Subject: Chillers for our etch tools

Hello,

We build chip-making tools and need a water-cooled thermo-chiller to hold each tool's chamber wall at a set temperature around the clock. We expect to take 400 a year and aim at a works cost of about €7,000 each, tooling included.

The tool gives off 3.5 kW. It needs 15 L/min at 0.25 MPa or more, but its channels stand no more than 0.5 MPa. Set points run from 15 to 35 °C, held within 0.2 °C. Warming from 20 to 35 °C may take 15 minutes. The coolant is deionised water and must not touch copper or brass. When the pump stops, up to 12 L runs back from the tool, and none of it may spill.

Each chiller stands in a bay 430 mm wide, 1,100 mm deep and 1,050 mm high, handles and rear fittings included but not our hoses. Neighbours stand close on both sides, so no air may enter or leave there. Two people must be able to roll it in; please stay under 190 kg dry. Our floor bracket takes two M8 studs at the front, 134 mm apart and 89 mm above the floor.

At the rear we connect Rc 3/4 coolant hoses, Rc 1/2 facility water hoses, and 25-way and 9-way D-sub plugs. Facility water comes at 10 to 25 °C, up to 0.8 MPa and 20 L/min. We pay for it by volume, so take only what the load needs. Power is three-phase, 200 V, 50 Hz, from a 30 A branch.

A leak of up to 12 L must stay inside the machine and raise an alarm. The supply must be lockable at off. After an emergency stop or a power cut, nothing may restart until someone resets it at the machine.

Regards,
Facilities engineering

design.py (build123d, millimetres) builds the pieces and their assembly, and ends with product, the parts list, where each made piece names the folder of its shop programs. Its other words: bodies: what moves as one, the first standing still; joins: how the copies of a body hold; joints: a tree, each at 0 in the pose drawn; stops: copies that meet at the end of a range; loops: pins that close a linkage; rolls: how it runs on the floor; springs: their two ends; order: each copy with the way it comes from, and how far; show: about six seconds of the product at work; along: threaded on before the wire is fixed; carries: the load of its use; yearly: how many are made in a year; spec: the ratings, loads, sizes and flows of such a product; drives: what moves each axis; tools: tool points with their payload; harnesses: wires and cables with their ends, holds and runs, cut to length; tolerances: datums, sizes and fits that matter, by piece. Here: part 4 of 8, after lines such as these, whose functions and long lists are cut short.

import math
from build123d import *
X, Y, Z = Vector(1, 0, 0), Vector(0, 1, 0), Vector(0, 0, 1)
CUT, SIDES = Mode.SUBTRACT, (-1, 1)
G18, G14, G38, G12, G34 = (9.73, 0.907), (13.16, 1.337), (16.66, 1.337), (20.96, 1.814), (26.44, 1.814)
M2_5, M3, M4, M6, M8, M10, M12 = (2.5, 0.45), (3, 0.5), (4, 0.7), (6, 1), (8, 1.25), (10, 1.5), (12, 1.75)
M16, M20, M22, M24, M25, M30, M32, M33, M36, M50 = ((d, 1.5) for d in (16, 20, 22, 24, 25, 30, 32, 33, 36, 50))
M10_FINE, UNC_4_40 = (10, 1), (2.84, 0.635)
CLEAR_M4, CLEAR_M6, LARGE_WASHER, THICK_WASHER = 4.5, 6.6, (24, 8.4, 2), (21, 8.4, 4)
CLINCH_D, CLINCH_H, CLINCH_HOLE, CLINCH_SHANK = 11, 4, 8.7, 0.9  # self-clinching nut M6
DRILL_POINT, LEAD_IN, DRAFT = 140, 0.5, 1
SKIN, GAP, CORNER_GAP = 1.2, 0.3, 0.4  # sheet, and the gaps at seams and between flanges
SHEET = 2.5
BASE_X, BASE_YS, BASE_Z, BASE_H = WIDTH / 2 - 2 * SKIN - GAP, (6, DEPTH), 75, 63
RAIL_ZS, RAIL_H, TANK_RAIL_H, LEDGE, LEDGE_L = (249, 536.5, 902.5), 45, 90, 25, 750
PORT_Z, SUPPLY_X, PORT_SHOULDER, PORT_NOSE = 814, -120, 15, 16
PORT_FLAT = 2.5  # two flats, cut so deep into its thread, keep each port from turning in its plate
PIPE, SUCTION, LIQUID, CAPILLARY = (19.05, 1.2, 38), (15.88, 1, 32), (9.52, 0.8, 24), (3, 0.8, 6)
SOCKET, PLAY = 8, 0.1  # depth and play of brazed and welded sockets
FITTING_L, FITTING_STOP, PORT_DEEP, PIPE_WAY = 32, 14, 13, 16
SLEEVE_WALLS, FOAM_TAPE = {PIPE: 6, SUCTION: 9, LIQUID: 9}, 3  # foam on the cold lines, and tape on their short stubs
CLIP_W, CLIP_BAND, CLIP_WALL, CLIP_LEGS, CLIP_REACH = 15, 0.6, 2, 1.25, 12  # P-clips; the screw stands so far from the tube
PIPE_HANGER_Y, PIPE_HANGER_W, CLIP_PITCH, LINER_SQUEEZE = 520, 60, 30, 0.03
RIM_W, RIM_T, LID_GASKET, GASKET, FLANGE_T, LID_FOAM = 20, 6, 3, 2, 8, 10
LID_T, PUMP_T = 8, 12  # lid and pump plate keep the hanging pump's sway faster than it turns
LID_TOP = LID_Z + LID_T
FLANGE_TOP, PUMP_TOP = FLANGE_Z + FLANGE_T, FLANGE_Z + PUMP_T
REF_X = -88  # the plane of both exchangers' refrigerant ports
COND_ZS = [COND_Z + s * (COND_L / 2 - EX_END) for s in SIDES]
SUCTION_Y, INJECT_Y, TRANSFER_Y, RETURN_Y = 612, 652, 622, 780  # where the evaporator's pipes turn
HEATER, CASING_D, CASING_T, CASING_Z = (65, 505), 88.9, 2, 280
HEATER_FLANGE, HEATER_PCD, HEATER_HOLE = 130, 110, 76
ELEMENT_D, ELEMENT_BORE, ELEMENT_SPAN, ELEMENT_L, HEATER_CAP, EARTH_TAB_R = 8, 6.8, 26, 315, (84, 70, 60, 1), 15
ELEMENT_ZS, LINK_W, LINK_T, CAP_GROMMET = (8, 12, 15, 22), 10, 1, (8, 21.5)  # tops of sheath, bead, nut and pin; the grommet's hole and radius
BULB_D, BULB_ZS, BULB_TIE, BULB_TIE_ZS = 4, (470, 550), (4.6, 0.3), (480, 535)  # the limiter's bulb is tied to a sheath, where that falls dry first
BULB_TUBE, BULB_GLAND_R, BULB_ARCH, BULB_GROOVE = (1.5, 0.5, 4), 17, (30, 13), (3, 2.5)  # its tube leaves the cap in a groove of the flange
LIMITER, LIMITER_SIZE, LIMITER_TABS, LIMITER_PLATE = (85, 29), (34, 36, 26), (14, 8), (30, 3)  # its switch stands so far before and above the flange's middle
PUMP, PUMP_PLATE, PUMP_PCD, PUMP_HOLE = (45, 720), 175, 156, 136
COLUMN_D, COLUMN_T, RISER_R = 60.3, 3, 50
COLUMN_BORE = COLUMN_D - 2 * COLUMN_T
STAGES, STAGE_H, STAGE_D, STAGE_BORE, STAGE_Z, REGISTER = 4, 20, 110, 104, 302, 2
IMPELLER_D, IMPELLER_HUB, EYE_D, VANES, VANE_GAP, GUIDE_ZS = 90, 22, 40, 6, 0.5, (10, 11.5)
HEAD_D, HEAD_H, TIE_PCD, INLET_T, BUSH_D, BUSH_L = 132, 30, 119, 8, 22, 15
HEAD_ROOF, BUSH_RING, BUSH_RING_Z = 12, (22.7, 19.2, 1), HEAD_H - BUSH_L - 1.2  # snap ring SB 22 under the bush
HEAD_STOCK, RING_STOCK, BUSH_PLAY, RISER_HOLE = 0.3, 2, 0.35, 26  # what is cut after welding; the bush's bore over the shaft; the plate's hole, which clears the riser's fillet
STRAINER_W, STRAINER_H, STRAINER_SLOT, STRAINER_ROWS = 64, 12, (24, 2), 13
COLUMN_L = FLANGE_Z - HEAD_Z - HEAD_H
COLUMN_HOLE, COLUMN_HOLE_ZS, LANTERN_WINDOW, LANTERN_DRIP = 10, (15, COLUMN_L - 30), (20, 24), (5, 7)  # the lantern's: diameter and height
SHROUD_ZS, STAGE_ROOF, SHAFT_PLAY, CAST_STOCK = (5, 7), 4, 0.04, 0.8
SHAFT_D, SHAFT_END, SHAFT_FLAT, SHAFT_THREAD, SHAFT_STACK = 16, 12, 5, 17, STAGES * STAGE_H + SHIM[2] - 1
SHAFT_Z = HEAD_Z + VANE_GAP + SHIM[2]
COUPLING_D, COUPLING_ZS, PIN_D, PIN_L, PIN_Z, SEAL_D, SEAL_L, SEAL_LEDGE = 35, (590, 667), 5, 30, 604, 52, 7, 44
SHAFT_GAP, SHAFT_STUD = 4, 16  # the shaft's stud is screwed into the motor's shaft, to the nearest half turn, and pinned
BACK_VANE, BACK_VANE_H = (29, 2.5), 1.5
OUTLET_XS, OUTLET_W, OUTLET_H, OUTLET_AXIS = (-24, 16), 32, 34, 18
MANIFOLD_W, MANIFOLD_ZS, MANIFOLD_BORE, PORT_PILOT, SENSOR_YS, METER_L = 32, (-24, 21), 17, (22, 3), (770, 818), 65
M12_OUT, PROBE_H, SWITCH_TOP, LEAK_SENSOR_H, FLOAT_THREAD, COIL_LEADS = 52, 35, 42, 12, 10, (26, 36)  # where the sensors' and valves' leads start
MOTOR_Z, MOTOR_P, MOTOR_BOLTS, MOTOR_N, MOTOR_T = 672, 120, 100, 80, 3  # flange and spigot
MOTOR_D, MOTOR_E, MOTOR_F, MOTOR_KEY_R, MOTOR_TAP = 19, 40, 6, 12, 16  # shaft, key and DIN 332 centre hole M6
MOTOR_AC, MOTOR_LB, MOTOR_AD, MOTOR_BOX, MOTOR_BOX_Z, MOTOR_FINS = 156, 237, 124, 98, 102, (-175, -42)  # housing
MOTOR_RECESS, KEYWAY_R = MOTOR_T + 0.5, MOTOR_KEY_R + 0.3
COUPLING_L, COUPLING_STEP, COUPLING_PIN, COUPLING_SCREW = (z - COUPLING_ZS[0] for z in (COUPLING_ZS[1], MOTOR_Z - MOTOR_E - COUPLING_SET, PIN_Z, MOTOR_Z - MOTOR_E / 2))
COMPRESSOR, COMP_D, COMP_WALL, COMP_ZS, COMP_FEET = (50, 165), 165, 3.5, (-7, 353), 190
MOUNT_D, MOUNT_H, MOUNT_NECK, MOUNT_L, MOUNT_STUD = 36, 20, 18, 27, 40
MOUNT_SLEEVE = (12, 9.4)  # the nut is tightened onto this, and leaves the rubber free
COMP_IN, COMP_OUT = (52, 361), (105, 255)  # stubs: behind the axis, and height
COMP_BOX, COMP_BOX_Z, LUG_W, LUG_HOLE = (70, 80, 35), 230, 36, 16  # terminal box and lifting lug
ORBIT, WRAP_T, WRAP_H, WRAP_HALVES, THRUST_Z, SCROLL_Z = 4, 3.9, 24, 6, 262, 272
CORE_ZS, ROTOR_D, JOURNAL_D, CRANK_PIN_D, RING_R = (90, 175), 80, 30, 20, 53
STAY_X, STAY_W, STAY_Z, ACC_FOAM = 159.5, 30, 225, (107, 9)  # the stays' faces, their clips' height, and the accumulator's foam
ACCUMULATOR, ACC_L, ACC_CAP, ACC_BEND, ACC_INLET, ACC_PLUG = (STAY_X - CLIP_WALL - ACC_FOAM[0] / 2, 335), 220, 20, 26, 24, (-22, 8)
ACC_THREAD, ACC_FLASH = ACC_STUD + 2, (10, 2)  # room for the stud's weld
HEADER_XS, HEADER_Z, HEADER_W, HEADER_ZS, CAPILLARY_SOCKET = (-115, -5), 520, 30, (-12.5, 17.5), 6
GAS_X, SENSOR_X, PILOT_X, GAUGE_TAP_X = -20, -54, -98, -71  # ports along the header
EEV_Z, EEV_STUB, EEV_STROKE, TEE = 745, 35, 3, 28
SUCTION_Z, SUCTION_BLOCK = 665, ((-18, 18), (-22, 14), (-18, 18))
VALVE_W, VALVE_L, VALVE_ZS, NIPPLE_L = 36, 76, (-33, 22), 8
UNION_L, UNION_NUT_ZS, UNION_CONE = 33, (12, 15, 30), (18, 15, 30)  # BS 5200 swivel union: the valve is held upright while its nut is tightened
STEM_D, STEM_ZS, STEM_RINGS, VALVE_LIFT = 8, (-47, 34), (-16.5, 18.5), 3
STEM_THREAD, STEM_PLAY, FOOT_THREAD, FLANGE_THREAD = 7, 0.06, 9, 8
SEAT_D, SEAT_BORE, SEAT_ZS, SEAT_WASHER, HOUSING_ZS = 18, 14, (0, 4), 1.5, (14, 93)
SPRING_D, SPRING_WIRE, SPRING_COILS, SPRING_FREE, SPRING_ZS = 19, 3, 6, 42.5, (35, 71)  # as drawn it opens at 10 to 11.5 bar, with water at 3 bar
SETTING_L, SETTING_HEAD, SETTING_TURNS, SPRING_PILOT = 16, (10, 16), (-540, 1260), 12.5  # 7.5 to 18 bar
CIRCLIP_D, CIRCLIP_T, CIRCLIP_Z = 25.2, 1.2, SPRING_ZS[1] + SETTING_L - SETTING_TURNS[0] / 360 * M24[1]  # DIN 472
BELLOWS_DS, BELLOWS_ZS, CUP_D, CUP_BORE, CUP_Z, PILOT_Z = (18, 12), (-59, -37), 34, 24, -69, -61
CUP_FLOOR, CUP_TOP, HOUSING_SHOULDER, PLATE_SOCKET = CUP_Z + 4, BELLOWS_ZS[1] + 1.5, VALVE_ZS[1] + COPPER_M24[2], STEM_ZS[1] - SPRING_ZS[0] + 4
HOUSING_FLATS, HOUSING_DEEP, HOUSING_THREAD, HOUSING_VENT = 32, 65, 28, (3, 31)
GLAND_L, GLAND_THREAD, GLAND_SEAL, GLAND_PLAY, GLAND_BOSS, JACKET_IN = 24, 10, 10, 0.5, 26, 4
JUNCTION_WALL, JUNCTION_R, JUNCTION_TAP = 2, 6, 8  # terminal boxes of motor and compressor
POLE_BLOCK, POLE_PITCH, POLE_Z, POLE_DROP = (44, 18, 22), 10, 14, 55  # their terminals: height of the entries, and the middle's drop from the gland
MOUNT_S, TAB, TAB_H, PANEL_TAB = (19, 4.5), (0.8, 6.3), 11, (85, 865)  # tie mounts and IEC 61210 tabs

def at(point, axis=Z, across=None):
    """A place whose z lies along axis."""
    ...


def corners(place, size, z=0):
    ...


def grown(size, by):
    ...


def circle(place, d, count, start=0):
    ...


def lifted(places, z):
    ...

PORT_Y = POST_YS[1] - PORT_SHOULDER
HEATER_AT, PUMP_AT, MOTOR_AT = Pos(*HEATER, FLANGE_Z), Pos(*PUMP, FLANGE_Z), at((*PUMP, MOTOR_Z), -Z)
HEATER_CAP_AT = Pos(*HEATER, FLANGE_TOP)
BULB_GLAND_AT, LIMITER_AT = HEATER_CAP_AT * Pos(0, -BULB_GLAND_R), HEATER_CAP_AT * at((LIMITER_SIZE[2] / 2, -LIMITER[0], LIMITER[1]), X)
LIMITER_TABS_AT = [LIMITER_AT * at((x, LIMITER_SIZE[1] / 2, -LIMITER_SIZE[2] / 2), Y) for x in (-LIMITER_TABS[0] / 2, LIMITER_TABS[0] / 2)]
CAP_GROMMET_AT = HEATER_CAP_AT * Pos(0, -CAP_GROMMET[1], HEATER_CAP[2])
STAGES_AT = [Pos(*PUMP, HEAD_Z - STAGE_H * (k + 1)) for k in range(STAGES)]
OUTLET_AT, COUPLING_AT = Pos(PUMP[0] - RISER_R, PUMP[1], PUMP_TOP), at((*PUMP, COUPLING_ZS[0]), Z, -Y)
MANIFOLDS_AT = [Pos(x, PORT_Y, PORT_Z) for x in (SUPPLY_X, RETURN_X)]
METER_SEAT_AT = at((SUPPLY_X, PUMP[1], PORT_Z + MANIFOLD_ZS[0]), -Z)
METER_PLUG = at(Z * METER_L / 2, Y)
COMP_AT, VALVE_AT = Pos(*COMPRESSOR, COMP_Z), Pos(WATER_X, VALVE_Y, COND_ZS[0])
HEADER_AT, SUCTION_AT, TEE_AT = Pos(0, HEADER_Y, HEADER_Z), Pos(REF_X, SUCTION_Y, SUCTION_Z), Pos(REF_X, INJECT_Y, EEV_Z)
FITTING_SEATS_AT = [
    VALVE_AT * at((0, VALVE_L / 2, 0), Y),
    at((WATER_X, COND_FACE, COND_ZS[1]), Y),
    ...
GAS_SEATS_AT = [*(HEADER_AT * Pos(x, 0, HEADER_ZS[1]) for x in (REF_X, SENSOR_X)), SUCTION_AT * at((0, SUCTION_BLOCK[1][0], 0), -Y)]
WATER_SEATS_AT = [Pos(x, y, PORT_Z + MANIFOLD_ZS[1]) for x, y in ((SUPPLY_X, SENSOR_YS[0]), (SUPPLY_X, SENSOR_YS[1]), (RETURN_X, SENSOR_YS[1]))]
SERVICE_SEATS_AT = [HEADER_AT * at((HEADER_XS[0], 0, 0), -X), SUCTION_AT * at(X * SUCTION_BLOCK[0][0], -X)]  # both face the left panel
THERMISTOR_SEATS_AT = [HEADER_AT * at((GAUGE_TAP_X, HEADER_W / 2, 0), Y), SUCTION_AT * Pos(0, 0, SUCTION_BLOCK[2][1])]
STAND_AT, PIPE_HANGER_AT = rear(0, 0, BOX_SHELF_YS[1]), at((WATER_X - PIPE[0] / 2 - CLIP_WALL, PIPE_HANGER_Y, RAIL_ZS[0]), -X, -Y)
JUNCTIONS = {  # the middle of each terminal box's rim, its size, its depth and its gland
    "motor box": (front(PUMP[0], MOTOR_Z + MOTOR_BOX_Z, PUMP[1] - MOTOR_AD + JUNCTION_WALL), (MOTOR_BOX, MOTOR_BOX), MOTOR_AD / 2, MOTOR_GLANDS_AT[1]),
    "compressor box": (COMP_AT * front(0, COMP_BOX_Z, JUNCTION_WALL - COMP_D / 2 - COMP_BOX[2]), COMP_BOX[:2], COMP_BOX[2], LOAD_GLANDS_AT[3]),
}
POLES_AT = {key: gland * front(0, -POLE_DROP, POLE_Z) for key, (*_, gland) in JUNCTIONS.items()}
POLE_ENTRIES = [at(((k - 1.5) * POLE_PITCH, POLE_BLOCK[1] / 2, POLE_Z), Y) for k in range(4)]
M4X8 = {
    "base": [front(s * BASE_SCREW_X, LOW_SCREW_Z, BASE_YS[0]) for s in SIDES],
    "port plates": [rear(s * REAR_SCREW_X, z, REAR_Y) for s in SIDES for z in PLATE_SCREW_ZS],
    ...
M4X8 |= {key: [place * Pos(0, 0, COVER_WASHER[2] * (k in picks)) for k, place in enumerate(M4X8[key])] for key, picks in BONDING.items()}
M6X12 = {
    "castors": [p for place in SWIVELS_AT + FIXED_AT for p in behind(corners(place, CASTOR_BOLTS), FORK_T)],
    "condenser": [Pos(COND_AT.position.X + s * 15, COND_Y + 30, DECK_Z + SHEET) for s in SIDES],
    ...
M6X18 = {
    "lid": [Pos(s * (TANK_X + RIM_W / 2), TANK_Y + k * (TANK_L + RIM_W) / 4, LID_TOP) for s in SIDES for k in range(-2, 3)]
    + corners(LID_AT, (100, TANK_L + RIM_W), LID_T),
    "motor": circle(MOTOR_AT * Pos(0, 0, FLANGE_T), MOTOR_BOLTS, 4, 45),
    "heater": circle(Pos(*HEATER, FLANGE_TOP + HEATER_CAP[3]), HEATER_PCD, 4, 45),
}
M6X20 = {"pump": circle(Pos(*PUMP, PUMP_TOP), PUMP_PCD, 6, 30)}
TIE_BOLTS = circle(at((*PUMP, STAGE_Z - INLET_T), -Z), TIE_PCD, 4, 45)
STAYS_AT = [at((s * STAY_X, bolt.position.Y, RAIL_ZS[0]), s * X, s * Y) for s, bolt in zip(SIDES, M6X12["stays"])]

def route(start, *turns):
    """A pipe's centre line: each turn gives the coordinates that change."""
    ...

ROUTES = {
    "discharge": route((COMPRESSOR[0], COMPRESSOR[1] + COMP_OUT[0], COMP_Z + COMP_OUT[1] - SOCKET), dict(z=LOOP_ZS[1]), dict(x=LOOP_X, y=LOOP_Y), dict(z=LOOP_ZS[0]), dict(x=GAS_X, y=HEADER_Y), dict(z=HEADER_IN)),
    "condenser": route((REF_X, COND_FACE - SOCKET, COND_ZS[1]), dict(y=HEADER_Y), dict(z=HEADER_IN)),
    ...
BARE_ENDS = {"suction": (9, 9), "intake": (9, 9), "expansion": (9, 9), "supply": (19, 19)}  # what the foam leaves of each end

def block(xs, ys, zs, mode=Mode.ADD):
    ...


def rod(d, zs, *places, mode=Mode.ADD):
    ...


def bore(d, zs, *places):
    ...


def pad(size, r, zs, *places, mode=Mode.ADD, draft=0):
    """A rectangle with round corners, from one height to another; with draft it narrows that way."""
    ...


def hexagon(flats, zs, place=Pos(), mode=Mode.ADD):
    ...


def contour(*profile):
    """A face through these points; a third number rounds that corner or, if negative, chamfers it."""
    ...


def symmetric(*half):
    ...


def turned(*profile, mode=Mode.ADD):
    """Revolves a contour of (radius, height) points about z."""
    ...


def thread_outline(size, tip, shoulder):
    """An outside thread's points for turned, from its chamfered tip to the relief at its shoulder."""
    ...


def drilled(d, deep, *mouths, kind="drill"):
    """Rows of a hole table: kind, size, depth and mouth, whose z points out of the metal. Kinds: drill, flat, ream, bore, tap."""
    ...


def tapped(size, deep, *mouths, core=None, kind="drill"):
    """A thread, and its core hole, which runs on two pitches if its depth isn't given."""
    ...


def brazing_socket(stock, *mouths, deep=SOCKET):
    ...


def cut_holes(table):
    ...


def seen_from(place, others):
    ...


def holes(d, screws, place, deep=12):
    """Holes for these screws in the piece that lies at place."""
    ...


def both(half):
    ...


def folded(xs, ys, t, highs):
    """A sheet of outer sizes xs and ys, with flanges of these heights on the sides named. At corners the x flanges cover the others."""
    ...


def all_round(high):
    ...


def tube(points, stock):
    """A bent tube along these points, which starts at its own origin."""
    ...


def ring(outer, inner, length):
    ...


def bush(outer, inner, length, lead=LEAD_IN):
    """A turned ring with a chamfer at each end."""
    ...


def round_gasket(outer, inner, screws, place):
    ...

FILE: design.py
def make_limiter_case():
    """It stays open until the button in its threaded neck is pressed."""
    with BuildPart() as case:
        pad(LIMITER_SIZE, 2, (-LIMITER_SIZE[2], 0))
        rod(M10_FINE[0], (0, 9))
        rod(5, (9, 13))
        with Locations(*seen_from(LIMITER_AT, LIMITER_TABS_AT)):
            Box(*TAB, 2 * LIMITER_TABS[1])
    return case.part


def make_limiter_bulb():
    with BuildPart() as bulb:
        turned((0, BULB_ZS[0]), *((BULB_D / 2, z, 1) for z in BULB_ZS), (0, BULB_ZS[1]))
    return bulb.part


def make_limiter_tube():
    return tube(ROUTES["bulb"], BULB_TUBE)


def make_limiter_gland():
    with BuildPart() as gland:
        rod(M8[0], (-FLANGE_T, 0))
        hexagon(10, (0, 4))
        hexagon(7, (4, 8))
        bore(BULB_TUBE[0], both(FLANGE_T))
    return gland.part


def make_bulb_tie():
    """Drawn tight round the bulb, which is its origin, and the sheath beside it."""
    (wide, t), apart = BULB_TIE, (BULB_D + ELEMENT_D) / 2
    lean = math.degrees(math.asin((ELEMENT_D - BULB_D) / 2 / apart))
    with BuildPart() as tie:
        for wall, mode in ((t, Mode.ADD), (0, CUT)):
            rounds = (0, BULB_D / 2 + wall), (apart, ELEMENT_D / 2 + wall)
            with BuildSketch() as loop:
                Polygon(*(X * x + (s * Y * r).rotate(Axis.Z, s * lean) for s in SIDES for x, r in rounds[::-s]), align=None)
                for x, r in rounds:
                    with Locations((x, 0)):
                        Circle(r)
            extrude(loop.sketch, wide, dir=Z, mode=mode)
        block((apart + (ELEMENT_D + t) / 2, apart + ELEMENT_D / 2 + 3), both(3), (0, wide))  # its lock
    return tie.part


def make_heater_cap():
    foot, top, high, t = HEATER_CAP
    rim, hole = HEATER_FLANGE / 2, (M20[0] + GLAND_PLAY) / 2
    with BuildPart() as cap:
        turned((rim, 0), (rim, t), (foot / 2 + t, t, 3), (top / 2 + t, high + t, 6), (hole, high + t), (hole, high), (top / 2, high, 6 - t), (foot / 2, 0, 3 + t))
        holes(CLEAR_M6, M6X18["heater"], HEATER_CAP_AT)
        bore(CAP_GROMMET[0], (0, t), *seen_from(HEATER_CAP_AT, [CAP_GROMMET_AT]))
    return cap.part


# ---------------------------------------------------------------- immersion pump

RISER = Pos(-RISER_R, 0)
HEAD_HOLES = [
    *brazing_socket(PIPE, RISER * Pos(0, 0, HEAD_H)), *drilled(PIPE_WAY, HEAD_H - 6, RISER * Pos(0, 0, HEAD_H), kind="flat"),
    *tapped(M6, 16, *circle(at(-Z * REGISTER, -Z), TIE_PCD, 4, 45)),
]
OUTLET_HOLES = [
    *brazing_socket(PIPE, at(Z * 0, -Z), deep=6), *drilled(PIPE_WAY, OUTLET_AXIS + 8, at(Z * 0, -Z)),
    *tapped(G12, PORT_DEEP, *seen_from(OUTLET_AT, FITTING_SEATS_AT[2:3]), core=-OUTLET_XS[0]),
]


def make_pump_gasket():
    return round_gasket(PUMP_PLATE, PUMP_HOLE, M6X20["pump"], PUMP_AT)


def make_pump_plate():
    with BuildPart() as plate:
        turned((SEAL_LEDGE / 2, 0), (PUMP_PLATE / 2, 0), (PUMP_PLATE / 2, PUMP_T), (SEAL_D / 2, PUMP_T, -LEAD_IN), (SEAL_D / 2, PUMP_T - SEAL_L), (SEAL_LEDGE / 2, PUMP_T - SEAL_L))
        bore(RISER_HOLE, (0, PUMP_T), RISER)
        holes(CLEAR_M6, M6X20["pump"], PUMP_AT)
    return plate.part


def make_pump_lantern():
    """A key reaches the coupling's set screws through either window; what passes the seal shows at the drip holes."""
    with BuildPart() as lantern:
        add(ring(COLUMN_D, COLUMN_BORE, MOTOR_Z - FLANGE_T - PUMP_TOP))
        for (d, z), way in ((LANTERN_WINDOW, Y), (LANTERN_DRIP, X)):
            bore(d, both(COLUMN_D), at(Z * z, way))
    return lantern.part


def make_pump_column():
    with BuildPart() as column:
        add(ring(COLUMN_D, COLUMN_BORE, COLUMN_L))
        bore(COLUMN_HOLE, both(COLUMN_D), *(at((0, 0, z), Y) for z in COLUMN_HOLE_ZS))  # what passes the bush runs back to the tank
    return column.part


def make_motor_ring():
    """Takes the IEC 80 B14 flange. It is welded to the lantern inside its bore."""
    floor = FLANGE_T - MOTOR_RECESS
    with BuildPart() as seat:
        turned((COLUMN_BORE / 2, 0), (MOTOR_P / 2, 0), (MOTOR_P / 2, FLANGE_T), (MOTOR_N / 2, FLANGE_T, -LEAD_IN), (MOTOR_N / 2, floor), (COLUMN_BORE / 2, floor))
        holes(CLEAR_M6, M6X18["motor"], Pos(*PUMP, MOTOR_Z - FLANGE_T))
    return seat.part


def head_blank():
    r, roof, pilot = HEAD_D / 2, HEAD_ROOF, COLUMN_BORE / 2 - 2 * PLAY
    register, seat, face = (size - HEAD_STOCK for size in (STAGE_BORE / 2, BUSH_D / 2, -REGISTER))
    with BuildPart() as blank:
        turned((register, face, -1), (r, face, -1), (r, HEAD_H, -1), (pilot, HEAD_H), (pilot, HEAD_H + REGISTER, -0.5),
               (SHAFT_D / 2 + 1, HEAD_H + REGISTER), (SHAFT_D / 2 + 1, HEAD_H), (seat, HEAD_H), (seat, roof, -1.3), (register, roof, 1))
        bore(BUSH_RING[0], (BUSH_RING_Z, BUSH_RING_Z + BUSH_RING[2] + PLAY))
        cut_holes(HEAD_HOLES)
    return blank.part


def make_pump_head():
    """Its face, register and bush seat are cut after welding, in one set-up with the seats of seal and motor."""
    blank = head_blank()
    with BuildPart() as head:
        add(blank)
        bore(HEAD_D, (-REGISTER - HEAD_STOCK, -REGISTER))
        bore(STAGE_BORE, both(REGISTER))
        bore(BUSH_D, (HEAD_ROOF, HEAD_H))
    return head.part


def make_bush_ring():
    with BuildPart() as snap:
        add(ring(*BUSH_RING))
        block(both(1.5), (0, BUSH_D), (0, BUSH_RING[2]), CUT)
    return snap.part


def make_pump_bush():
    """Pressing it in closes its bore by 0.1."""
    inner, outer = (SHAFT_D + BUSH_PLAY) / 2, (BUSH_D + 0.1) / 2
    with BuildPart() as bearing:
        turned((inner, 0, -0.5), (outer, 0, -0.8), (outer, BUSH_L, -0.8), (inner, BUSH_L, -0.5))
    return bearing.part


def make_pump_outlet():
    """The riser is welded into it all round on the bench, and that seam holds the pressure. Stitches on its three open sides fix it to the plate."""
    with BuildPart() as elbow:
        block(OUTLET_XS, both(OUTLET_W / 2), (0, OUTLET_H))
        cut_holes(OUTLET_HOLES)
    return elbow.part

def impeller_casting(stock):
    with BuildPart() as casting:
        rod(IMPELLER_HUB, (-stock, STAGE_H + stock))
        rod(IMPELLER_D, SHROUD_ZS)
        fillet(casting.edges().filter_by(GeomType.CIRCLE).filter_by_position(Axis.Z, *SHROUD_ZS).group_by(SortBy.RADIUS)[0], 1.5)
        vanes((EYE_D / 2 - 1, IMPELLER_D / 2 - 2), 75, (-stock, SHROUD_ZS[0]))
        with BuildSketch(Plane.XY.offset(SHROUD_ZS[1])), PolarLocations((IMPELLER_D - BACK_VANE[0]) / 2 - 1, VANES):
            SlotOverall(*BACK_VANE)
        extrude(amount=BACK_VANE_H)
        fillet(casting.edges(Select.LAST).group_by(Axis.Z)[0], 0.6)
    return casting.part


def vanes(radii, sweep_back, zs):
    """Curved vanes that trail outward, rounded into the wall above them."""
    inner, outer = radii
    arc = Edge.make_three_point_arc(*((X * r).rotate(Axis.Z, -sweep_back * share) for r, share in ((inner, 0), ((inner + outer) / 2, 0.58), (outer, 1))))
    with BuildSketch(Plane.XY.offset(zs[0])) as plan, PolarLocations(0, VANES):
        SlotArc(arc, 2.5)
    extrude(plan.sketch, zs[1] - zs[0], dir=Z)
    fillet(edges(Select.LAST).filter_by_position(Axis.Z, zs[1] - PLAY, zs[1] + PLAY), 0.6)


def make_impeller():
    """Open toward the floor of its stage; its hub spaces it from the next. The vanes on its back halve its thrust."""
    with BuildPart() as impeller:
        add(impeller_casting(0))
        with BuildSketch():
            Circle(SHAFT_END / 2)
            with Locations((SHAFT_FLAT, 0)):
                Rectangle(SHAFT_END, SHAFT_END, align=(Align.MIN, Align.CENTER), mode=CUT)
        extrude(amount=STAGE_H, mode=CUT)
    return impeller.part


def stage_casting(stock):
    r, register, shoulder, roof = STAGE_D / 2, STAGE_BORE / 2, STAGE_H - REGISTER + stock, STAGE_H - STAGE_ROOF
    spigot, wall = register - PLAY / 2 + stock, register - CAST_STOCK
    with BuildPart() as casting:
        turned((wall, -REGISTER - stock), (r, -REGISTER - stock), (r, shoulder), (spigot, shoulder), (spigot, STAGE_H + stock, -0.4),
               (EYE_D / 2, STAGE_H + stock), (EYE_D / 2, roof), (wall, roof, 1.5))
        vanes((EYE_D / 2 + 2, IMPELLER_D / 2 - 1), 45, (GUIDE_ZS[1], roof))
    return casting.part


def make_stage_casing():
    """Its vanes lead the water back inward to the next impeller's eye."""
    with BuildPart() as stage:
        add(stage_casting(0))
        turned((0, -REGISTER), (STAGE_BORE / 2 + 0.4, -REGISTER), (STAGE_BORE / 2, 0.4 - REGISTER), (STAGE_BORE / 2, 0.5), (0, 0.5), mode=CUT)
    return stage.part


def make_guide_disc():
    return ring(IMPELLER_D + 2, IMPELLER_HUB + 1, GUIDE_ZS[1] - GUIDE_ZS[0])


def make_inlet_plate():
    r, spigot = HEAD_D / 2, (STAGE_BORE - PLAY) / 2
    with BuildPart() as plate:
        turned((EYE_D / 2, -INLET_T), (r, -INLET_T), (r, -REGISTER), (spigot, -REGISTER), (spigot, 0, -0.4), (EYE_D / 2, 0))
        holes(CLEAR_M6, TIE_BOLTS, STAGES_AT[-1])
    return plate.part


def make_pump_strainer():
    """Its slots are narrower than any passage in the stages."""
    with BuildPart() as strainer:
        folded(both(STRAINER_W / 2), both(STRAINER_W / 2), SKIN, all_round(STRAINER_H))
        with BuildSketch(), GridLocations(*grown(STRAINER_SLOT, 2), 2, STRAINER_ROWS):
            SlotOverall(*STRAINER_SLOT)
        extrude(amount=SKIN, mode=CUT)
    return strainer.part


def make_pump_shaft():
    """Its origin is the shoulder that the impellers are clamped against. The stud on top hangs their thrust, about 400 N, on the motor's shaft."""
    r, end, top = (SHAFT_D - SHAFT_PLAY) / 2, (SHAFT_END - SHAFT_PLAY) / 2, MOTOR_Z - MOTOR_E - SHAFT_GAP - SHAFT_Z
    tip, relief = -SHAFT_STACK - SHAFT_THREAD, ((end, -2), (end - 0.4, -2), (end - 0.4, 0))
    with BuildPart() as shaft:
        turned((0, tip), *thread_outline(M8, tip, -SHAFT_STACK), (end, -SHAFT_STACK, -1.2), *relief, (r, 0, -0.5), (r, top, -0.8),
               *thread_outline(M6, top + SHAFT_STUD, top)[::-1], (0, top + SHAFT_STUD))
        block((SHAFT_FLAT - SHAFT_PLAY / 2, SHAFT_D), both(SHAFT_D), (-SHAFT_STACK, 0), CUT)
        bore(PIN_D, both(SHAFT_D), at((0, 0, PIN_Z - SHAFT_Z), X))
    return shaft.part


def make_pump_coupling():
    """Keyed to the motor and pinned to the shaft, it carries the torque and keeps the shaft's stud from turning. The lip seal runs on it."""
    r, length, step, relief = COUPLING_D / 2, COUPLING_L, COUPLING_STEP, KEYWAY_R + 0.2
    with BuildPart() as sleeve:
        turned((SHAFT_D / 2, 0, -0.5), (r - 1, 0), (r, 3), (r, length, -1), (MOTOR_D / 2, length, -0.5), (MOTOR_D / 2, step + 3), (relief, step + 3), (relief, step), (SHAFT_D / 2, step))
        block((0, KEYWAY_R), both(MOTOR_F / 2), (step, length), CUT)  # keyway to DIN 6885; it ends in the relief, so that nothing passes under the seal
        bore(PIN_D, both(COUPLING_D), at(Z * COUPLING_PIN, Y))
        bore(M6[0], (0, COUPLING_D), *(at(Z * COUPLING_SCREW, way) for way in (X, Y)))
    return sleeve.part


def make_shaft_seal():
    with BuildPart() as seal:
        add(ring(SEAL_D, COUPLING_D, SEAL_L))
        add(ring(SEAL_D - 4, COUPLING_D + 5, SEAL_L - 2), mode=CUT)
    return seal.part


def terminal_box(key, place):
    """An open box with a tapped boss in each corner and one for the gland, on the piece that lies at place."""
    rim, size, deep, gland = JUNCTIONS[key]
    floor = (rim.inverse() * POLES_AT[key]).position.Z
    rim, gland, *bosses = seen_from(place, [rim, gland, *lifted(M4X8[key], -JUNCTION_WALL)])
    pad(size, JUNCTION_R, (-deep, 0), rim)
    pad(grown(size, -2 * JUNCTION_WALL), JUNCTION_R - JUNCTION_WALL, (floor, 0), rim, mode=CUT)
    rod(2 * JUNCTION_R - JUNCTION_WALL, (floor, 0), *bosses)
    bore(M4[0], (-JUNCTION_TAP, 0), *bosses)
    rod(GLAND_BOSS, (-GLAND_THREAD, 0), gland)
    bore(M20[0], (-GLAND_THREAD, 0), gland)


def make_terminal_lid(key):
    rim, size, *_ = JUNCTIONS[key]
    with BuildPart() as lid:
        pad(size, JUNCTION_R, (0, JUNCTION_WALL))
        holes(CLEAR_M4, M4X8[key], rim)
    return lid.part


def make_pole_block():
    """Three phases and earth."""
    with BuildPart() as poles:
        pad(POLE_BLOCK, 2, (0, POLE_BLOCK[2]))
        with Locations((0, 0, POLE_BLOCK[2])), GridLocations(POLE_PITCH, 0, len(POLE_ENTRIES), 1):
            Hole(3, 4)  # wells of the clamping screws
    return poles.part


def make_motor_housing():
    back, shield = MOTOR_FINS
    with BuildPart() as housing:
        with BuildSketch(Plane.XY.offset(back)):
            Circle(MOTOR_AC / 2 - 9)
            with PolarLocations(MOTOR_AC / 2 - 6, 36):
                Rectangle(12, 3)
        extrude(amount=shield - back)
        rod(MOTOR_AC - 6, (shield - 19, shield))
        rod(MOTOR_P, (shield, 0))
        rod(MOTOR_N - 0.02, (0, MOTOR_T))
        terminal_box("motor box", MOTOR_AT)
        bore(M6[0], (-12, 0), *circle(Pos(), MOTOR_BOLTS, 4, 45))
        bore(MOTOR_D + 0.2, (back, MOTOR_T))
    return housing.part


def make_motor_cowl():
    r = MOTOR_AC / 2
    with BuildPart() as cowl:
        turned((0, -MOTOR_LB), (r, -MOTOR_LB, 8), (r, MOTOR_FINS[0]), (r - 2, MOTOR_FINS[0]), (r - 2, 2 - MOTOR_LB, 6), (0, 2 - MOTOR_LB))
        pad((36, 6), 2.5, (-MOTOR_LB, 2 - MOTOR_LB), *circle(Pos(), 90, 20), mode=CUT)
    return cowl.part


def make_motor_shaft():
    fan = (18 - MOTOR_LB, 44 - MOTOR_LB)
    with BuildPart() as shaft:
        rod(MOTOR_D - 0.02, (fan[0], MOTOR_E))
        block(both(MOTOR_F / 2), (0, MOTOR_KEY_R), (5, MOTOR_E - 5))
        bore(M6[0], (MOTOR_E - MOTOR_TAP, MOTOR_E))
        rod(32, fan)
        pad((44, 3), 1, fan, *circle(Pos(), 68, 7))
    return shaft.part


# ---------------------------------------------------------------- water and coolant lines


def manifold_holes(place, inlet, *sensors):
    """A bar is bored from the port's end, with G1/2 below and G1/4 for each sensor above."""
    (inlet, *sensors), end = seen_from(place, [inlet, *sensors]), at(Y * 0, Y)
    return [*drilled(MANIFOLD_BORE, 9 - inlet.position.Y, end), *drilled(PORT_PILOT[0], PORT_PILOT[1] + 0.5, end, kind="flat"),
            *tapped(G12, PORT_DEEP, inlet, core=-MANIFOLD_ZS[0] - 2), *tapped(G14, PORT_DEEP, *sensors, core=MANIFOLD_ZS[1] - 2)]


SUPPLY_MANIFOLD_HOLES = manifold_holes(MANIFOLDS_AT[0], METER_SEAT_AT, *WATER_SEATS_AT[:2])
RETURN_MANIFOLD_HOLES = manifold_holes(MANIFOLDS_AT[1], FITTING_SEATS_AT[4], WATER_SEATS_AT[2])


def make_pump_riser():
    return tube(ROUTES["pump riser"], PIPE)


def make_supply_pipe():
    return tube(ROUTES["supply"], PIPE)


def make_return_pipe():
    return tube(ROUTES["return"], PIPE)


def make_transfer_pipe():
    return tube(ROUTES["transfer"], PIPE)


def make_water_inlet_pipe():
    return tube(ROUTES["water in"], PIPE)


def make_water_outlet_pipe():
    return tube(ROUTES["water out"], PIPE)


def manifold(inlet_y, table):
    with BuildPart() as bar:
        block(both(MANIFOLD_W / 2), (inlet_y - PORT_Y - 20, 0), MANIFOLD_ZS)
        cut_holes(table)
    return bar.part


def make_supply_manifold():
    return manifold(PUMP[1], SUPPLY_MANIFOLD_HOLES)


def make_return_manifold():
    return manifold(RETURN_Y, RETURN_MANIFOLD_HOLES)


def port_socket(outside, inside):
    r = outside[0] / 2 + 3
    turned((0, -PORT_SHOULDER), (r, -PORT_SHOULDER, -1), (r, 0, -0.5), *thread_outline(outside, PORT_NOSE, 0)[::-1], (0, PORT_NOSE))
    cut_holes(tapped(inside, PORT_NOSE, Pos(0, 0, PORT_NOSE), kind="flat"))  # the 1 : 16 taper is left parallel
    for s in SIDES:
        block((s * (outside[0] / 2 - PORT_FLAT), s * r), both(r), (0, PORT_NOSE), CUT)


def make_fluid_port():
    """Rc 3/4 to ISO 7-1."""
    with BuildPart() as socket:
        port_socket(M36, G34)
        rod(PORT_PILOT[0] - PLAY, (-PORT_SHOULDER - PORT_PILOT[1], -PORT_SHOULDER))
        bore(MANIFOLD_BORE, both(2 * PORT_SHOULDER))
    return socket.part


def make_water_port():
    """Rc 1/2 to ISO 7-1."""
    with BuildPart() as socket:
        port_socket(M30, G12)
        bore(PIPE_WAY, both(PORT_SHOULDER))
        cut_holes(brazing_socket(PIPE, at(-Z * PORT_SHOULDER, -Z)))
    return socket.part


def make_pipe_hanger():
    with BuildPart() as hanger:
        folded(both(PIPE_HANGER_W / 2), (COND_ZS[0] - RAIL_ZS[0] - 12, 0), SHEET, {"+y": round(BASE_X + PIPE_HANGER_AT.position.X) - 2 * SHEET - 1})
        holes(CLINCH_HOLE, M6X12["pipe clips"], PIPE_HANGER_AT)
    return hanger.part


def make_clip_stay():
    """Welded under a side rail."""
    with BuildPart() as stay:
        folded(both(STAY_W / 2), (STAY_Z - RAIL_ZS[0] - CLIP_REACH, 0), SHEET, {"+y": BASE_X - STAY_X - 2 * SHEET - 1})
        holes(CLINCH_HOLE, M6X12["stays"], STAYS_AT[0])
    return stay.part


def make_clip_band(stock):
    """A P-clip: its legs lie on z = 0, and the tube runs along y."""
    r = stock[0] / 2
    axis, screw = at(Z * (r + CLIP_WALL), Y), Pos(r + CLIP_REACH, 0)
    with BuildPart() as band:
        rod(2 * (r + CLIP_WALL), both(CLIP_W / 2), axis)
        block((0, r + CLIP_REACH), both(CLIP_W / 2), (0, CLIP_LEGS))
        rod(CLIP_W, (0, CLIP_LEGS), screw)
        bore(2 * (r + CLIP_WALL - CLIP_BAND), both(CLIP_W), axis)
        block((0, r + 2 * CLIP_REACH), both(CLIP_W), (CLIP_BAND, CLIP_LEGS - CLIP_BAND), CUT)
        bore(6.4, (0, CLIP_LEGS), screw)
    return band.part


def make_clip_liner(stock):
    axis = at(Z * (stock[0] / 2 + CLIP_WALL), Y)
    with BuildPart() as liner:
        rod(stock[0] + 2 * (CLIP_WALL - CLIP_BAND), both(CLIP_W / 2), axis)
        bore(stock[0] * (1 - LINER_SQUEEZE), both(CLIP_W), axis)
        block((0, 0.5), both(CLIP_W), (0, 2 * CLIP_WALL), CUT)  # its two ends
    return liner.part


def make_sleeve(name, stock):
    """Slit foam tube, closed round a cold line; its origin is the line's."""
    first, *turns, last = points = ROUTES[name]
    first, last = (end + (near - end).normalized() * bare for end, near, bare in zip((first, last), (points[1], points[-2]), BARE_ENDS[name]))
    with BuildPart() as sleeve, Locations(first - points[0]):
        add(tube([first, *turns, last], (stock[0] + 2 * SLEEVE_WALLS[stock], SLEEVE_WALLS[stock] - PLAY / 2, stock[2])))
    return sleeve.part


def make_lid_sleeve(stock, wall, top):
    """Foam on a pipe that rises from the lid's insulation to this height."""
    return ring(stock[0] + 2 * wall, stock[0] + PLAY, top - LID_TOP - LID_FOAM - 1)


def make_tube_fitting():
    with BuildPart() as fitting:
        rod(G12[0], (-12, 0))
        hexagon(27, (0, 8))
        rod(25, (8, 16))
        hexagon(29, (16, FITTING_L))
        bore(15, (-12, FITTING_STOP))
        bore(PIPE[0], (FITTING_STOP, FITTING_L))
    return fitting.part


def union_cone(mouth):
    """The sealing cone's points for turned, from its wide end at this height."""
    wide, narrow, angle = UNION_CONE
    return (wide / 2, mouth), (narrow / 2, mouth + (wide - narrow) / 2 / math.tan(math.radians(angle)))


def make_hexagon_nipple():
    with BuildPart() as nipple:
        rod(G12[0], (-12, NIPPLE_L + 12))
        hexagon(27, (0, NIPPLE_L))
        turned((0, -12), *union_cone(-12), (UNION_CONE[1] / 2, NIPPLE_L + 12), (0, NIPPLE_L + 12), mode=CUT)
    return nipple.part


def make_union_tail():
    cone, collar = union_cone(UNION_L - 12), UNION_NUT_ZS[1]
    with BuildPart() as tail:
        turned((0, 0), (UNION_CONE[1] / 2, 0), (UNION_CONE[1] / 2, collar), (UNION_CONE[0] / 2, collar), *cone, (0, cone[1][1]))
        rod(G12[0], (-12, 0))
        hexagon(27, (0, 7))
        bore(12, (-12, UNION_L))
    return tail.part


def make_union_nut():
    with BuildPart() as nut:
        hexagon(27, UNION_NUT_ZS[::2])
        bore(UNION_CONE[1] + 2 * PLAY, UNION_NUT_ZS[:2])
        bore(G12[0], UNION_NUT_ZS[1:])
    return nut.part


def make_flow_meter():
    with BuildPart() as meter:
        rod(G12[0], (-12, 0))
        pad((30, 30), 4, (0, METER_L))
        pad((34, 44), 3, (15, 38), METER_PLUG)  # its electronics
        rod(12, (38, M12_OUT), METER_PLUG)
        bore(14, (-12, METER_L))
        bore(G12[0], (METER_L - PORT_DEEP, METER_L))
    return meter.part


def make_temperature_probe():
    with BuildPart() as probe:
        rod(3, (-MANIFOLD_ZS[1], 0))
        rod(G14[0], (-11, 0))
        hexagon(17, (0, 8))
        rod(8, (8, PROBE_H))
    return probe.part


def make_pressure_transmitter():
    with BuildPart() as sensor:
        rod(G14[0], (-11, 0))
        hexagon(22, (0, 10))
        rod(21, (10, 38))
        rod(12, (38, M12_OUT))  # IEC 61076-2-101 plug
        bore(3.5, (-11, 6))
    return sensor.part


def make_leak_sensor():
    with BuildPart() as sensor:
        turned((0, 0), (15, 0), (15, LEAK_SENSOR_H, 3), (0, LEAK_SENSOR_H))
    return sensor.part


# ---------------------------------------------------------------- water regulating valve

VALVE_TOP = Pos(0, 0, VALVE_ZS[1])
VALVE_HOLES = [
    *tapped(M24, 11, VALVE_TOP, core=VALVE_ZS[1] - SEAT_ZS[1] + 1, kind="flat"), *drilled(SEAT_D, VALVE_ZS[1] - SEAT_ZS[0], VALVE_TOP, kind="bore"),
    *drilled(SEAT_BORE, VALVE_ZS[1] + 10.5, VALVE_TOP), *drilled(STEM_D, VALVE_ZS[1] + 22, VALVE_TOP, kind="ream"),
    *tapped(M16, FLANGE_THREAD + 2.5, at(Z * VALVE_ZS[0], -Z), core=13, kind="flat"),
    *tapped(G12, PORT_DEEP, *(at(s * Y * VALVE_L / 2, s * Y) for s in SIDES), kind="flat"),
    *drilled(8.5, VALVE_L / 2 - 3, at((0, VALVE_L / 2, -5.2), Y), kind="flat"), *drilled(8.5, VALVE_L / 2 - SEAT_D / 2 - 1, at((0, -VALVE_L / 2, 5.2), -Y), kind="flat"),
    *drilled(3, VALVE_L / 2 - 6, at((0, VALVE_L / 2, -22), Y)),  # vents the bellows, and shows a leak at the stem
]


def make_valve_body():
    """Water comes from +y under the seat and leaves above it."""
    with BuildPart() as body:
        block(both(VALVE_W / 2), both(VALVE_L / 2), VALVE_ZS)
        cut_holes(VALVE_HOLES)
    return body.part


def make_valve_seat():
    return bush(SEAT_D - PLAY, SEAT_BORE, SEAT_ZS[1] - SEAT_ZS[0], 0.4)


def make_valve_stem():
    r, disc, (low, top) = (STEM_D - STEM_PLAY) / 2, (SEAT_D - 1) / 2, STEM_ZS
    face, back, stop = SEAT_ZS[1] + SEAT_WASHER, SEAT_ZS[1] + 4, HOUSING_ZS[0] - VALVE_LIFT  # stop meets the housing at full lift
    with BuildPart() as stem:
        turned((0, low - STEM_THREAD), *thread_outline(M6, low - STEM_THREAD, low), (r, low, -0.5), (r, face), (disc, face), (disc, back, -0.5), (6, back), (6, stop), (r, stop), (r, top, -0.5), (0, top))
        for z in STEM_RINGS:
            turned((2.75, z - 1), (STEM_D, z - 1), (STEM_D, z + 1), (2.75, z + 1), mode=CUT)
    return stem.part


def make_valve_washer():
    return ring(SEAT_D - 1, STEM_D - STEM_PLAY, SEAT_WASHER)


def make_spring_housing():
    (low, top), shoulder, r = HOUSING_ZS, HOUSING_SHOULDER, HOUSING_FLATS / 2
    with BuildPart() as housing:
        hexagon(HOUSING_FLATS, (shoulder, top))
        turned((STEM_D / 2, low, -0.8), *thread_outline(M24, low, shoulder), (STEM_D / 2, shoulder))
        bore(STEM_D, HOUSING_ZS)
        cut_holes(tapped(M24, HOUSING_THREAD, Pos(0, 0, top), core=HOUSING_DEEP, kind="flat"))
        bore(CIRCLIP_D, (CIRCLIP_Z - 0.1, CIRCLIP_Z + CIRCLIP_T))
        bore(HOUSING_VENT[0], (0, r), at(Z * HOUSING_VENT[1], Y))
    return housing.part


def make_circlip():
    """DIN 472, 24 x 1.2: the setting screw backs out against it."""
    r, lugs = CIRCLIP_D / 2, [Pos(s * 4.6, -9.1) for s in SIDES]
    with BuildPart() as clip:
        rod(CIRCLIP_D, (0, CIRCLIP_T))
        bore(CIRCLIP_D - 4.2, (0, CIRCLIP_T), Pos(0, -0.5))
        rod(4.4, (0, CIRCLIP_T), *lugs)
        bore(2, (0, CIRCLIP_T), *lugs)
        block(both(2.6), (-r, 0), (0, CIRCLIP_T), CUT)
    return clip.part


def make_spring_plate():
    with BuildPart() as plate:
        turned((0, -4), (10.5, -4, -0.5), (10.5, 0, -0.3), (SPRING_PILOT / 2, 0), (SPRING_PILOT / 2, 4, -1), (0, 4))
        bore(STEM_D, (-4, PLATE_SOCKET - 4))
    return plate.part


def make_valve_spring():
    """The coil's envelope"""
    return ring(SPRING_D, SPRING_D - 2 * SPRING_WIRE, SPRING_ZS[1] - SPRING_ZS[0])


def make_setting_screw():
    r, (flats, high) = M24[0] / 2, SETTING_HEAD
    with BuildPart() as screw:
        turned((0, -4), (SPRING_PILOT / 2, -4, -1), (SPRING_PILOT / 2, 0), (r, 0, -1), (r, SETTING_L, -1), (0, SETTING_L))
        hexagon(flats, (SETTING_L, SETTING_L + high))
    return screw.part


def make_bellows_flange():
    """Its pilot centres the cup."""
    r, low, shoulder, hole, pilot = CUP_D / 2, BELLOWS_ZS[1], VALVE_ZS[0], STEM_D / 2 + 0.5, (CUP_BORE - PLAY) / 2
    with BuildPart() as plate:
        turned((hole, low), (pilot, low, -0.3), (pilot, CUP_TOP), (r, CUP_TOP), (r, shoulder, -0.5), *thread_outline(M16, shoulder + FLANGE_THREAD, shoulder)[::-1], (hole, shoulder + FLANGE_THREAD))
    return plate.part


def make_bellows():
    """The envelope of its folds"""
    return ring(*BELLOWS_DS, BELLOWS_ZS[1] - BELLOWS_ZS[0])


def make_bellows_foot():
    r, post, low = BELLOWS_DS[0] / 2, BELLOWS_DS[1] / 2 - 0.5, BELLOWS_ZS[0]
    with BuildPart() as foot:
        turned((0, low - 3), (r, low - 3, -0.5), (r, low), (post, low), (post, STEM_ZS[0], -0.5), (0, STEM_ZS[0]))
        cut_holes(tapped(M6, FOOT_THREAD, Pos(0, 0, STEM_ZS[0])))
    return foot.part


def make_bellows_cup():
    """Condensing pressure stands in it, round the bellows, and lifts the stem."""
    with BuildPart() as cup:
        turned((0, CUP_Z), (CUP_D / 2, CUP_Z, -1.5), (CUP_D / 2, CUP_TOP), (CUP_BORE / 2, CUP_TOP, -0.5), (CUP_BORE / 2, CUP_FLOOR), (0, CUP_FLOOR))
        bore(CAPILLARY[0] + PLAY, (0, CUP_D), at((0, 0, PILOT_Z), -Y))
    return cup.part


# ---------------------------------------------------------------- refrigeration

COMP_BORE = COMP_D - 2 * COMP_WALL
ACC_TOP_HOLES = [
    *brazing_socket(SUCTION, Pos(ACC_INLET, 0, ACC_CAP)), *drilled(14, ACC_CAP + 4, Pos(ACC_INLET, 0, ACC_CAP)),
    *brazing_socket(SUCTION, Pos(0, -ACC_BEND, ACC_CAP), deep=ACC_CAP + 4), *tapped(G18, 9, Pos(*ACC_PLUG, ACC_CAP), core=ACC_CAP + 4),
]
HEADER_TAPS = [at((x, -HEADER_W / 2, 0), -Y) for x in (PILOT_X, GAUGE_TAP_X)]
HEADER_PIPES = [at((REF_X, 0, HEADER_ZS[0]), -Z), at((GAS_X, 0, HEADER_ZS[0]), -Z), Pos(GAS_X, 0, HEADER_ZS[1])]
HEADER_HOLES = [
    *tapped(G18, 9, *seen_from(HEADER_AT, SERVICE_SEATS_AT[:1]), core=GAS_X - HEADER_XS[0] + 5),
    *tapped(G14, 12, *seen_from(HEADER_AT, GAS_SEATS_AT[:2])),
    *brazing_socket(LIQUID, *HEADER_PIPES), *(row for mouth in HEADER_PIPES for row in drilled(8, abs(mouth.position.Z) - 1, mouth)),
    *brazing_socket(CAPILLARY, *HEADER_TAPS, deep=CAPILLARY_SOCKET), *drilled(2, HEADER_W / 2 - 3, *HEADER_TAPS),
    *tapped(G18, 9, *seen_from(HEADER_AT, THERMISTOR_SEATS_AT[:1]), core=13),
    *tapped(M4, 7, *seen_from(HEADER_AT, lifted(M4X8["header"], -SHEET))),
]
SUCTION_PIPES = [at(Z * SUCTION_BLOCK[2][0], -Z), at(X * SUCTION_BLOCK[0][1], X)]
SUCTION_HOLES = [
    *brazing_socket(SUCTION, *SUCTION_PIPES), *drilled(14, 5 - SUCTION_BLOCK[2][0], SUCTION_PIPES[0]), *drilled(13, SUCTION_BLOCK[0][1], SUCTION_PIPES[1]),
    *tapped(G14, 12, *seen_from(SUCTION_AT, GAS_SEATS_AT[2:]), core=19), *tapped(G18, 9, *seen_from(SUCTION_AT, [SERVICE_SEATS_AT[1], THERMISTOR_SEATS_AT[1]]), core=14),
]
TEE_PIPES = [at(way * TEE / 2, way) for way in (-Z, X, -Y)]
TEE_HOLES = [*brazing_socket(LIQUID, *TEE_PIPES), *drilled(8, TEE / 2 + 4, TEE_PIPES[0]), *drilled(7.5, TEE / 2, *TEE_PIPES[1:])]


def socket(stock, place, reach):
    """A brazing socket whose mouth is at place, and the passage behind it."""
    bore(stock[0] + PLAY, (-SOCKET, 0), place)
    bore(round(stock[0] - 2 * stock[1]), (-reach, 0), place)


def make_compressor_shell():
    r, (low, top), t = COMP_D / 2, COMP_ZS, COMP_WALL
    elbow = route((0, r - 2 * t, COMP_OUT[1] - 48), dict(y=COMP_OUT[0]), dict(z=COMP_OUT[1]))
    feet = corners(Pos(), (COMP_FEET, COMP_FEET))
    with BuildPart() as shell:
        turned((0, low), (r, low, 35), (r, top, 28), (0, top))
        for z in (40, top - 50):  # the lapped and welded ends
            rod(COMP_D + 4, (z, z + 12))
        with BuildSketch():
            for angle in (45, -45):
                SlotCenterToCenter(COMP_FEET * math.sqrt(2), MOUNT_D, rotation=angle)
        extrude(amount=3)
        with Locations(elbow[0]):
            add(tube(elbow, (13, 2.5, 16)))
        turned((0, low + t), (r - t, low + t, 35 - t), (r - t, top - t, 28 - t), (0, top - t), mode=CUT)
        rod(21, (SCROLL_Z + WRAP_H + 14, COMP_IN[1]), Pos(0, COMP_IN[0]))
        socket(SUCTION, Pos(0, *COMP_IN), 60)
        socket(LIQUID, Pos(0, *COMP_OUT), SOCKET)
        bore(MOUNT_NECK, (0, 3), *feet)
        extrude(Plane.XZ * contour(*symmetric((LUG_W / 2, top), (LUG_W / 2, top + LUG_W, LUG_HOLE))), 2, both=True)  # lifting lug
        bore(LUG_HOLE, both(2), at(Z * (top + LUG_W / 2), Y))
        terminal_box("compressor box", COMP_AT)
    return shell.part


def make_compressor_stator():
    with BuildPart() as stator:
        rod(COMP_BORE, CORE_ZS)
        rod(COMP_BORE - 24, (CORE_ZS[0] - 28, CORE_ZS[1] + 24))  # end windings
        bore(ROTOR_D + 1, (0, THRUST_Z))
        bore(20, CORE_ZS, *circle(Pos(), COMP_BORE, 4, 45))  # gas and oil pass here
    return stator.part


def make_compressor_frame():
    r, ring_floor = COMP_BORE / 2, THRUST_Z - 8
    with BuildPart() as frame:
        turned((0, CORE_ZS[1] + 0.2), (24, CORE_ZS[1] + 0.2), (30, 218), (r, 240), (r, SCROLL_Z), (68, SCROLL_Z), (68, ring_floor), (44, ring_floor), (44, THRUST_Z), (32, THRUST_Z), (32, 228), (0, 228))
        bore(JOURNAL_D + 0.1, (CORE_ZS[1], THRUST_Z))
        for s in SIDES:
            block((s * 45, s * 62), both(4.05), (ring_floor - 5, ring_floor), CUT)
        bore(16, (CORE_ZS[1], SCROLL_Z), *circle(Pos(), COMP_BORE, 4, 45))
    return frame.part


def wrap(width, mode):
    """A spiral of half circles that ends under the suction stub."""
    with BuildSketch(Plane.XY.offset(SCROLL_Z).rotated((0, 0, -90))) as spiral:
        for k in range(WRAP_HALVES):
            s, r = (-1) ** k, 2 * ORBIT * (k + 1)
            SlotArc(Edge.make_three_point_arc((s * (ORBIT - r), 0), (s * ORBIT, s * r), (s * (ORBIT + r), 0)), width)
    extrude(spiral.sketch, WRAP_H, dir=Z, mode=mode)


def make_fixed_scroll():
    zs = (SCROLL_Z, SCROLL_Z + WRAP_H + 14)
    with BuildPart() as scroll:
        rod(COMP_BORE - 12, zs)
        wrap(4 * ORBIT - WRAP_T, CUT)
        bore(10, zs, Pos(), Pos(0, COMP_IN[0]))
    return scroll.part


def make_orbiting_scroll():
    with BuildPart() as scroll:
        rod(124, (THRUST_Z, SCROLL_Z))
        wrap(WRAP_T, Mode.ADD)
        rod(36, (238, THRUST_Z))
        bore(CRANK_PIN_D + 0.1, (238, THRUST_Z))
        for s in SIDES:
            block(both(4.05), (s * 45, s * 63), (THRUST_Z, THRUST_Z + 5), CUT)
    return scroll.part


def make_oldham_ring():
    """Its keys slide in the frame one way and in the scroll the other, so that the scroll can't spin."""
    zs = (THRUST_Z - 8, THRUST_Z - 0.1)
    with BuildPart() as coupling:
        rod(2 * RING_R + 7, zs)
        bore(2 * RING_R - 7, zs)
        for s in SIDES:
            block((s * (RING_R - 3), s * (RING_R + 3)), both(4), (zs[0] - 4, zs[0]))
            block(both(4), (s * (RING_R - 3), s * (RING_R + 3)), (zs[1], zs[1] + 4))
    return coupling.part

def make_compressor_crank():
    with BuildPart() as crank:
        rod(ROTOR_D, CORE_ZS)
        rod(JOURNAL_D, (CORE_ZS[0] - 10, 228))
        rod(56, (228, 237))
        rod(CRANK_PIN_D, (237, THRUST_Z - 1), Pos(0, ORBIT))
        rod(10, (10, CORE_ZS[0]))  # oil pick-up
        bore(5, (10, THRUST_Z))
    return crank.part


def make_compressor_mount():
    with BuildPart() as mount:
        turned((MOUNT_SLEEVE[0] / 2, 0), (MOUNT_D / 2, 0), (MOUNT_D / 2 - 2, MOUNT_H), (MOUNT_NECK / 2, MOUNT_H), (MOUNT_NECK / 2, MOUNT_H + 3), (12, MOUNT_H + 3),
               (10, MOUNT_L), (MOUNT_SLEEVE[0] / 2, MOUNT_L))
    return mount.part


def make_accumulator_shell():
    return ring(CASING_D, CASING_D - 2 * CASING_T, ACC_L)


def accumulator_cap():
    """Its spigot points down into the shell."""
    r, spigot = CASING_D / 2, CASING_D / 2 - CASING_T - 2 * PLAY
    turned((0, -3), (spigot, -3, -0.8), (spigot, 0), (r, 0), (r, ACC_CAP, 8), (0, ACC_CAP))


def make_accumulator_top():
    with BuildPart() as cap:
        accumulator_cap()
        cut_holes(ACC_TOP_HOLES)
    return cap.part


def make_accumulator_bottom():
    with BuildPart() as cap:
        accumulator_cap()
        cut_holes(drilled(*ACC_FLASH, Pos(0, 0, ACC_CAP), kind="flat") + tapped(M8, ACC_THREAD, Pos(0, 0, ACC_CAP)))
    return cap.part
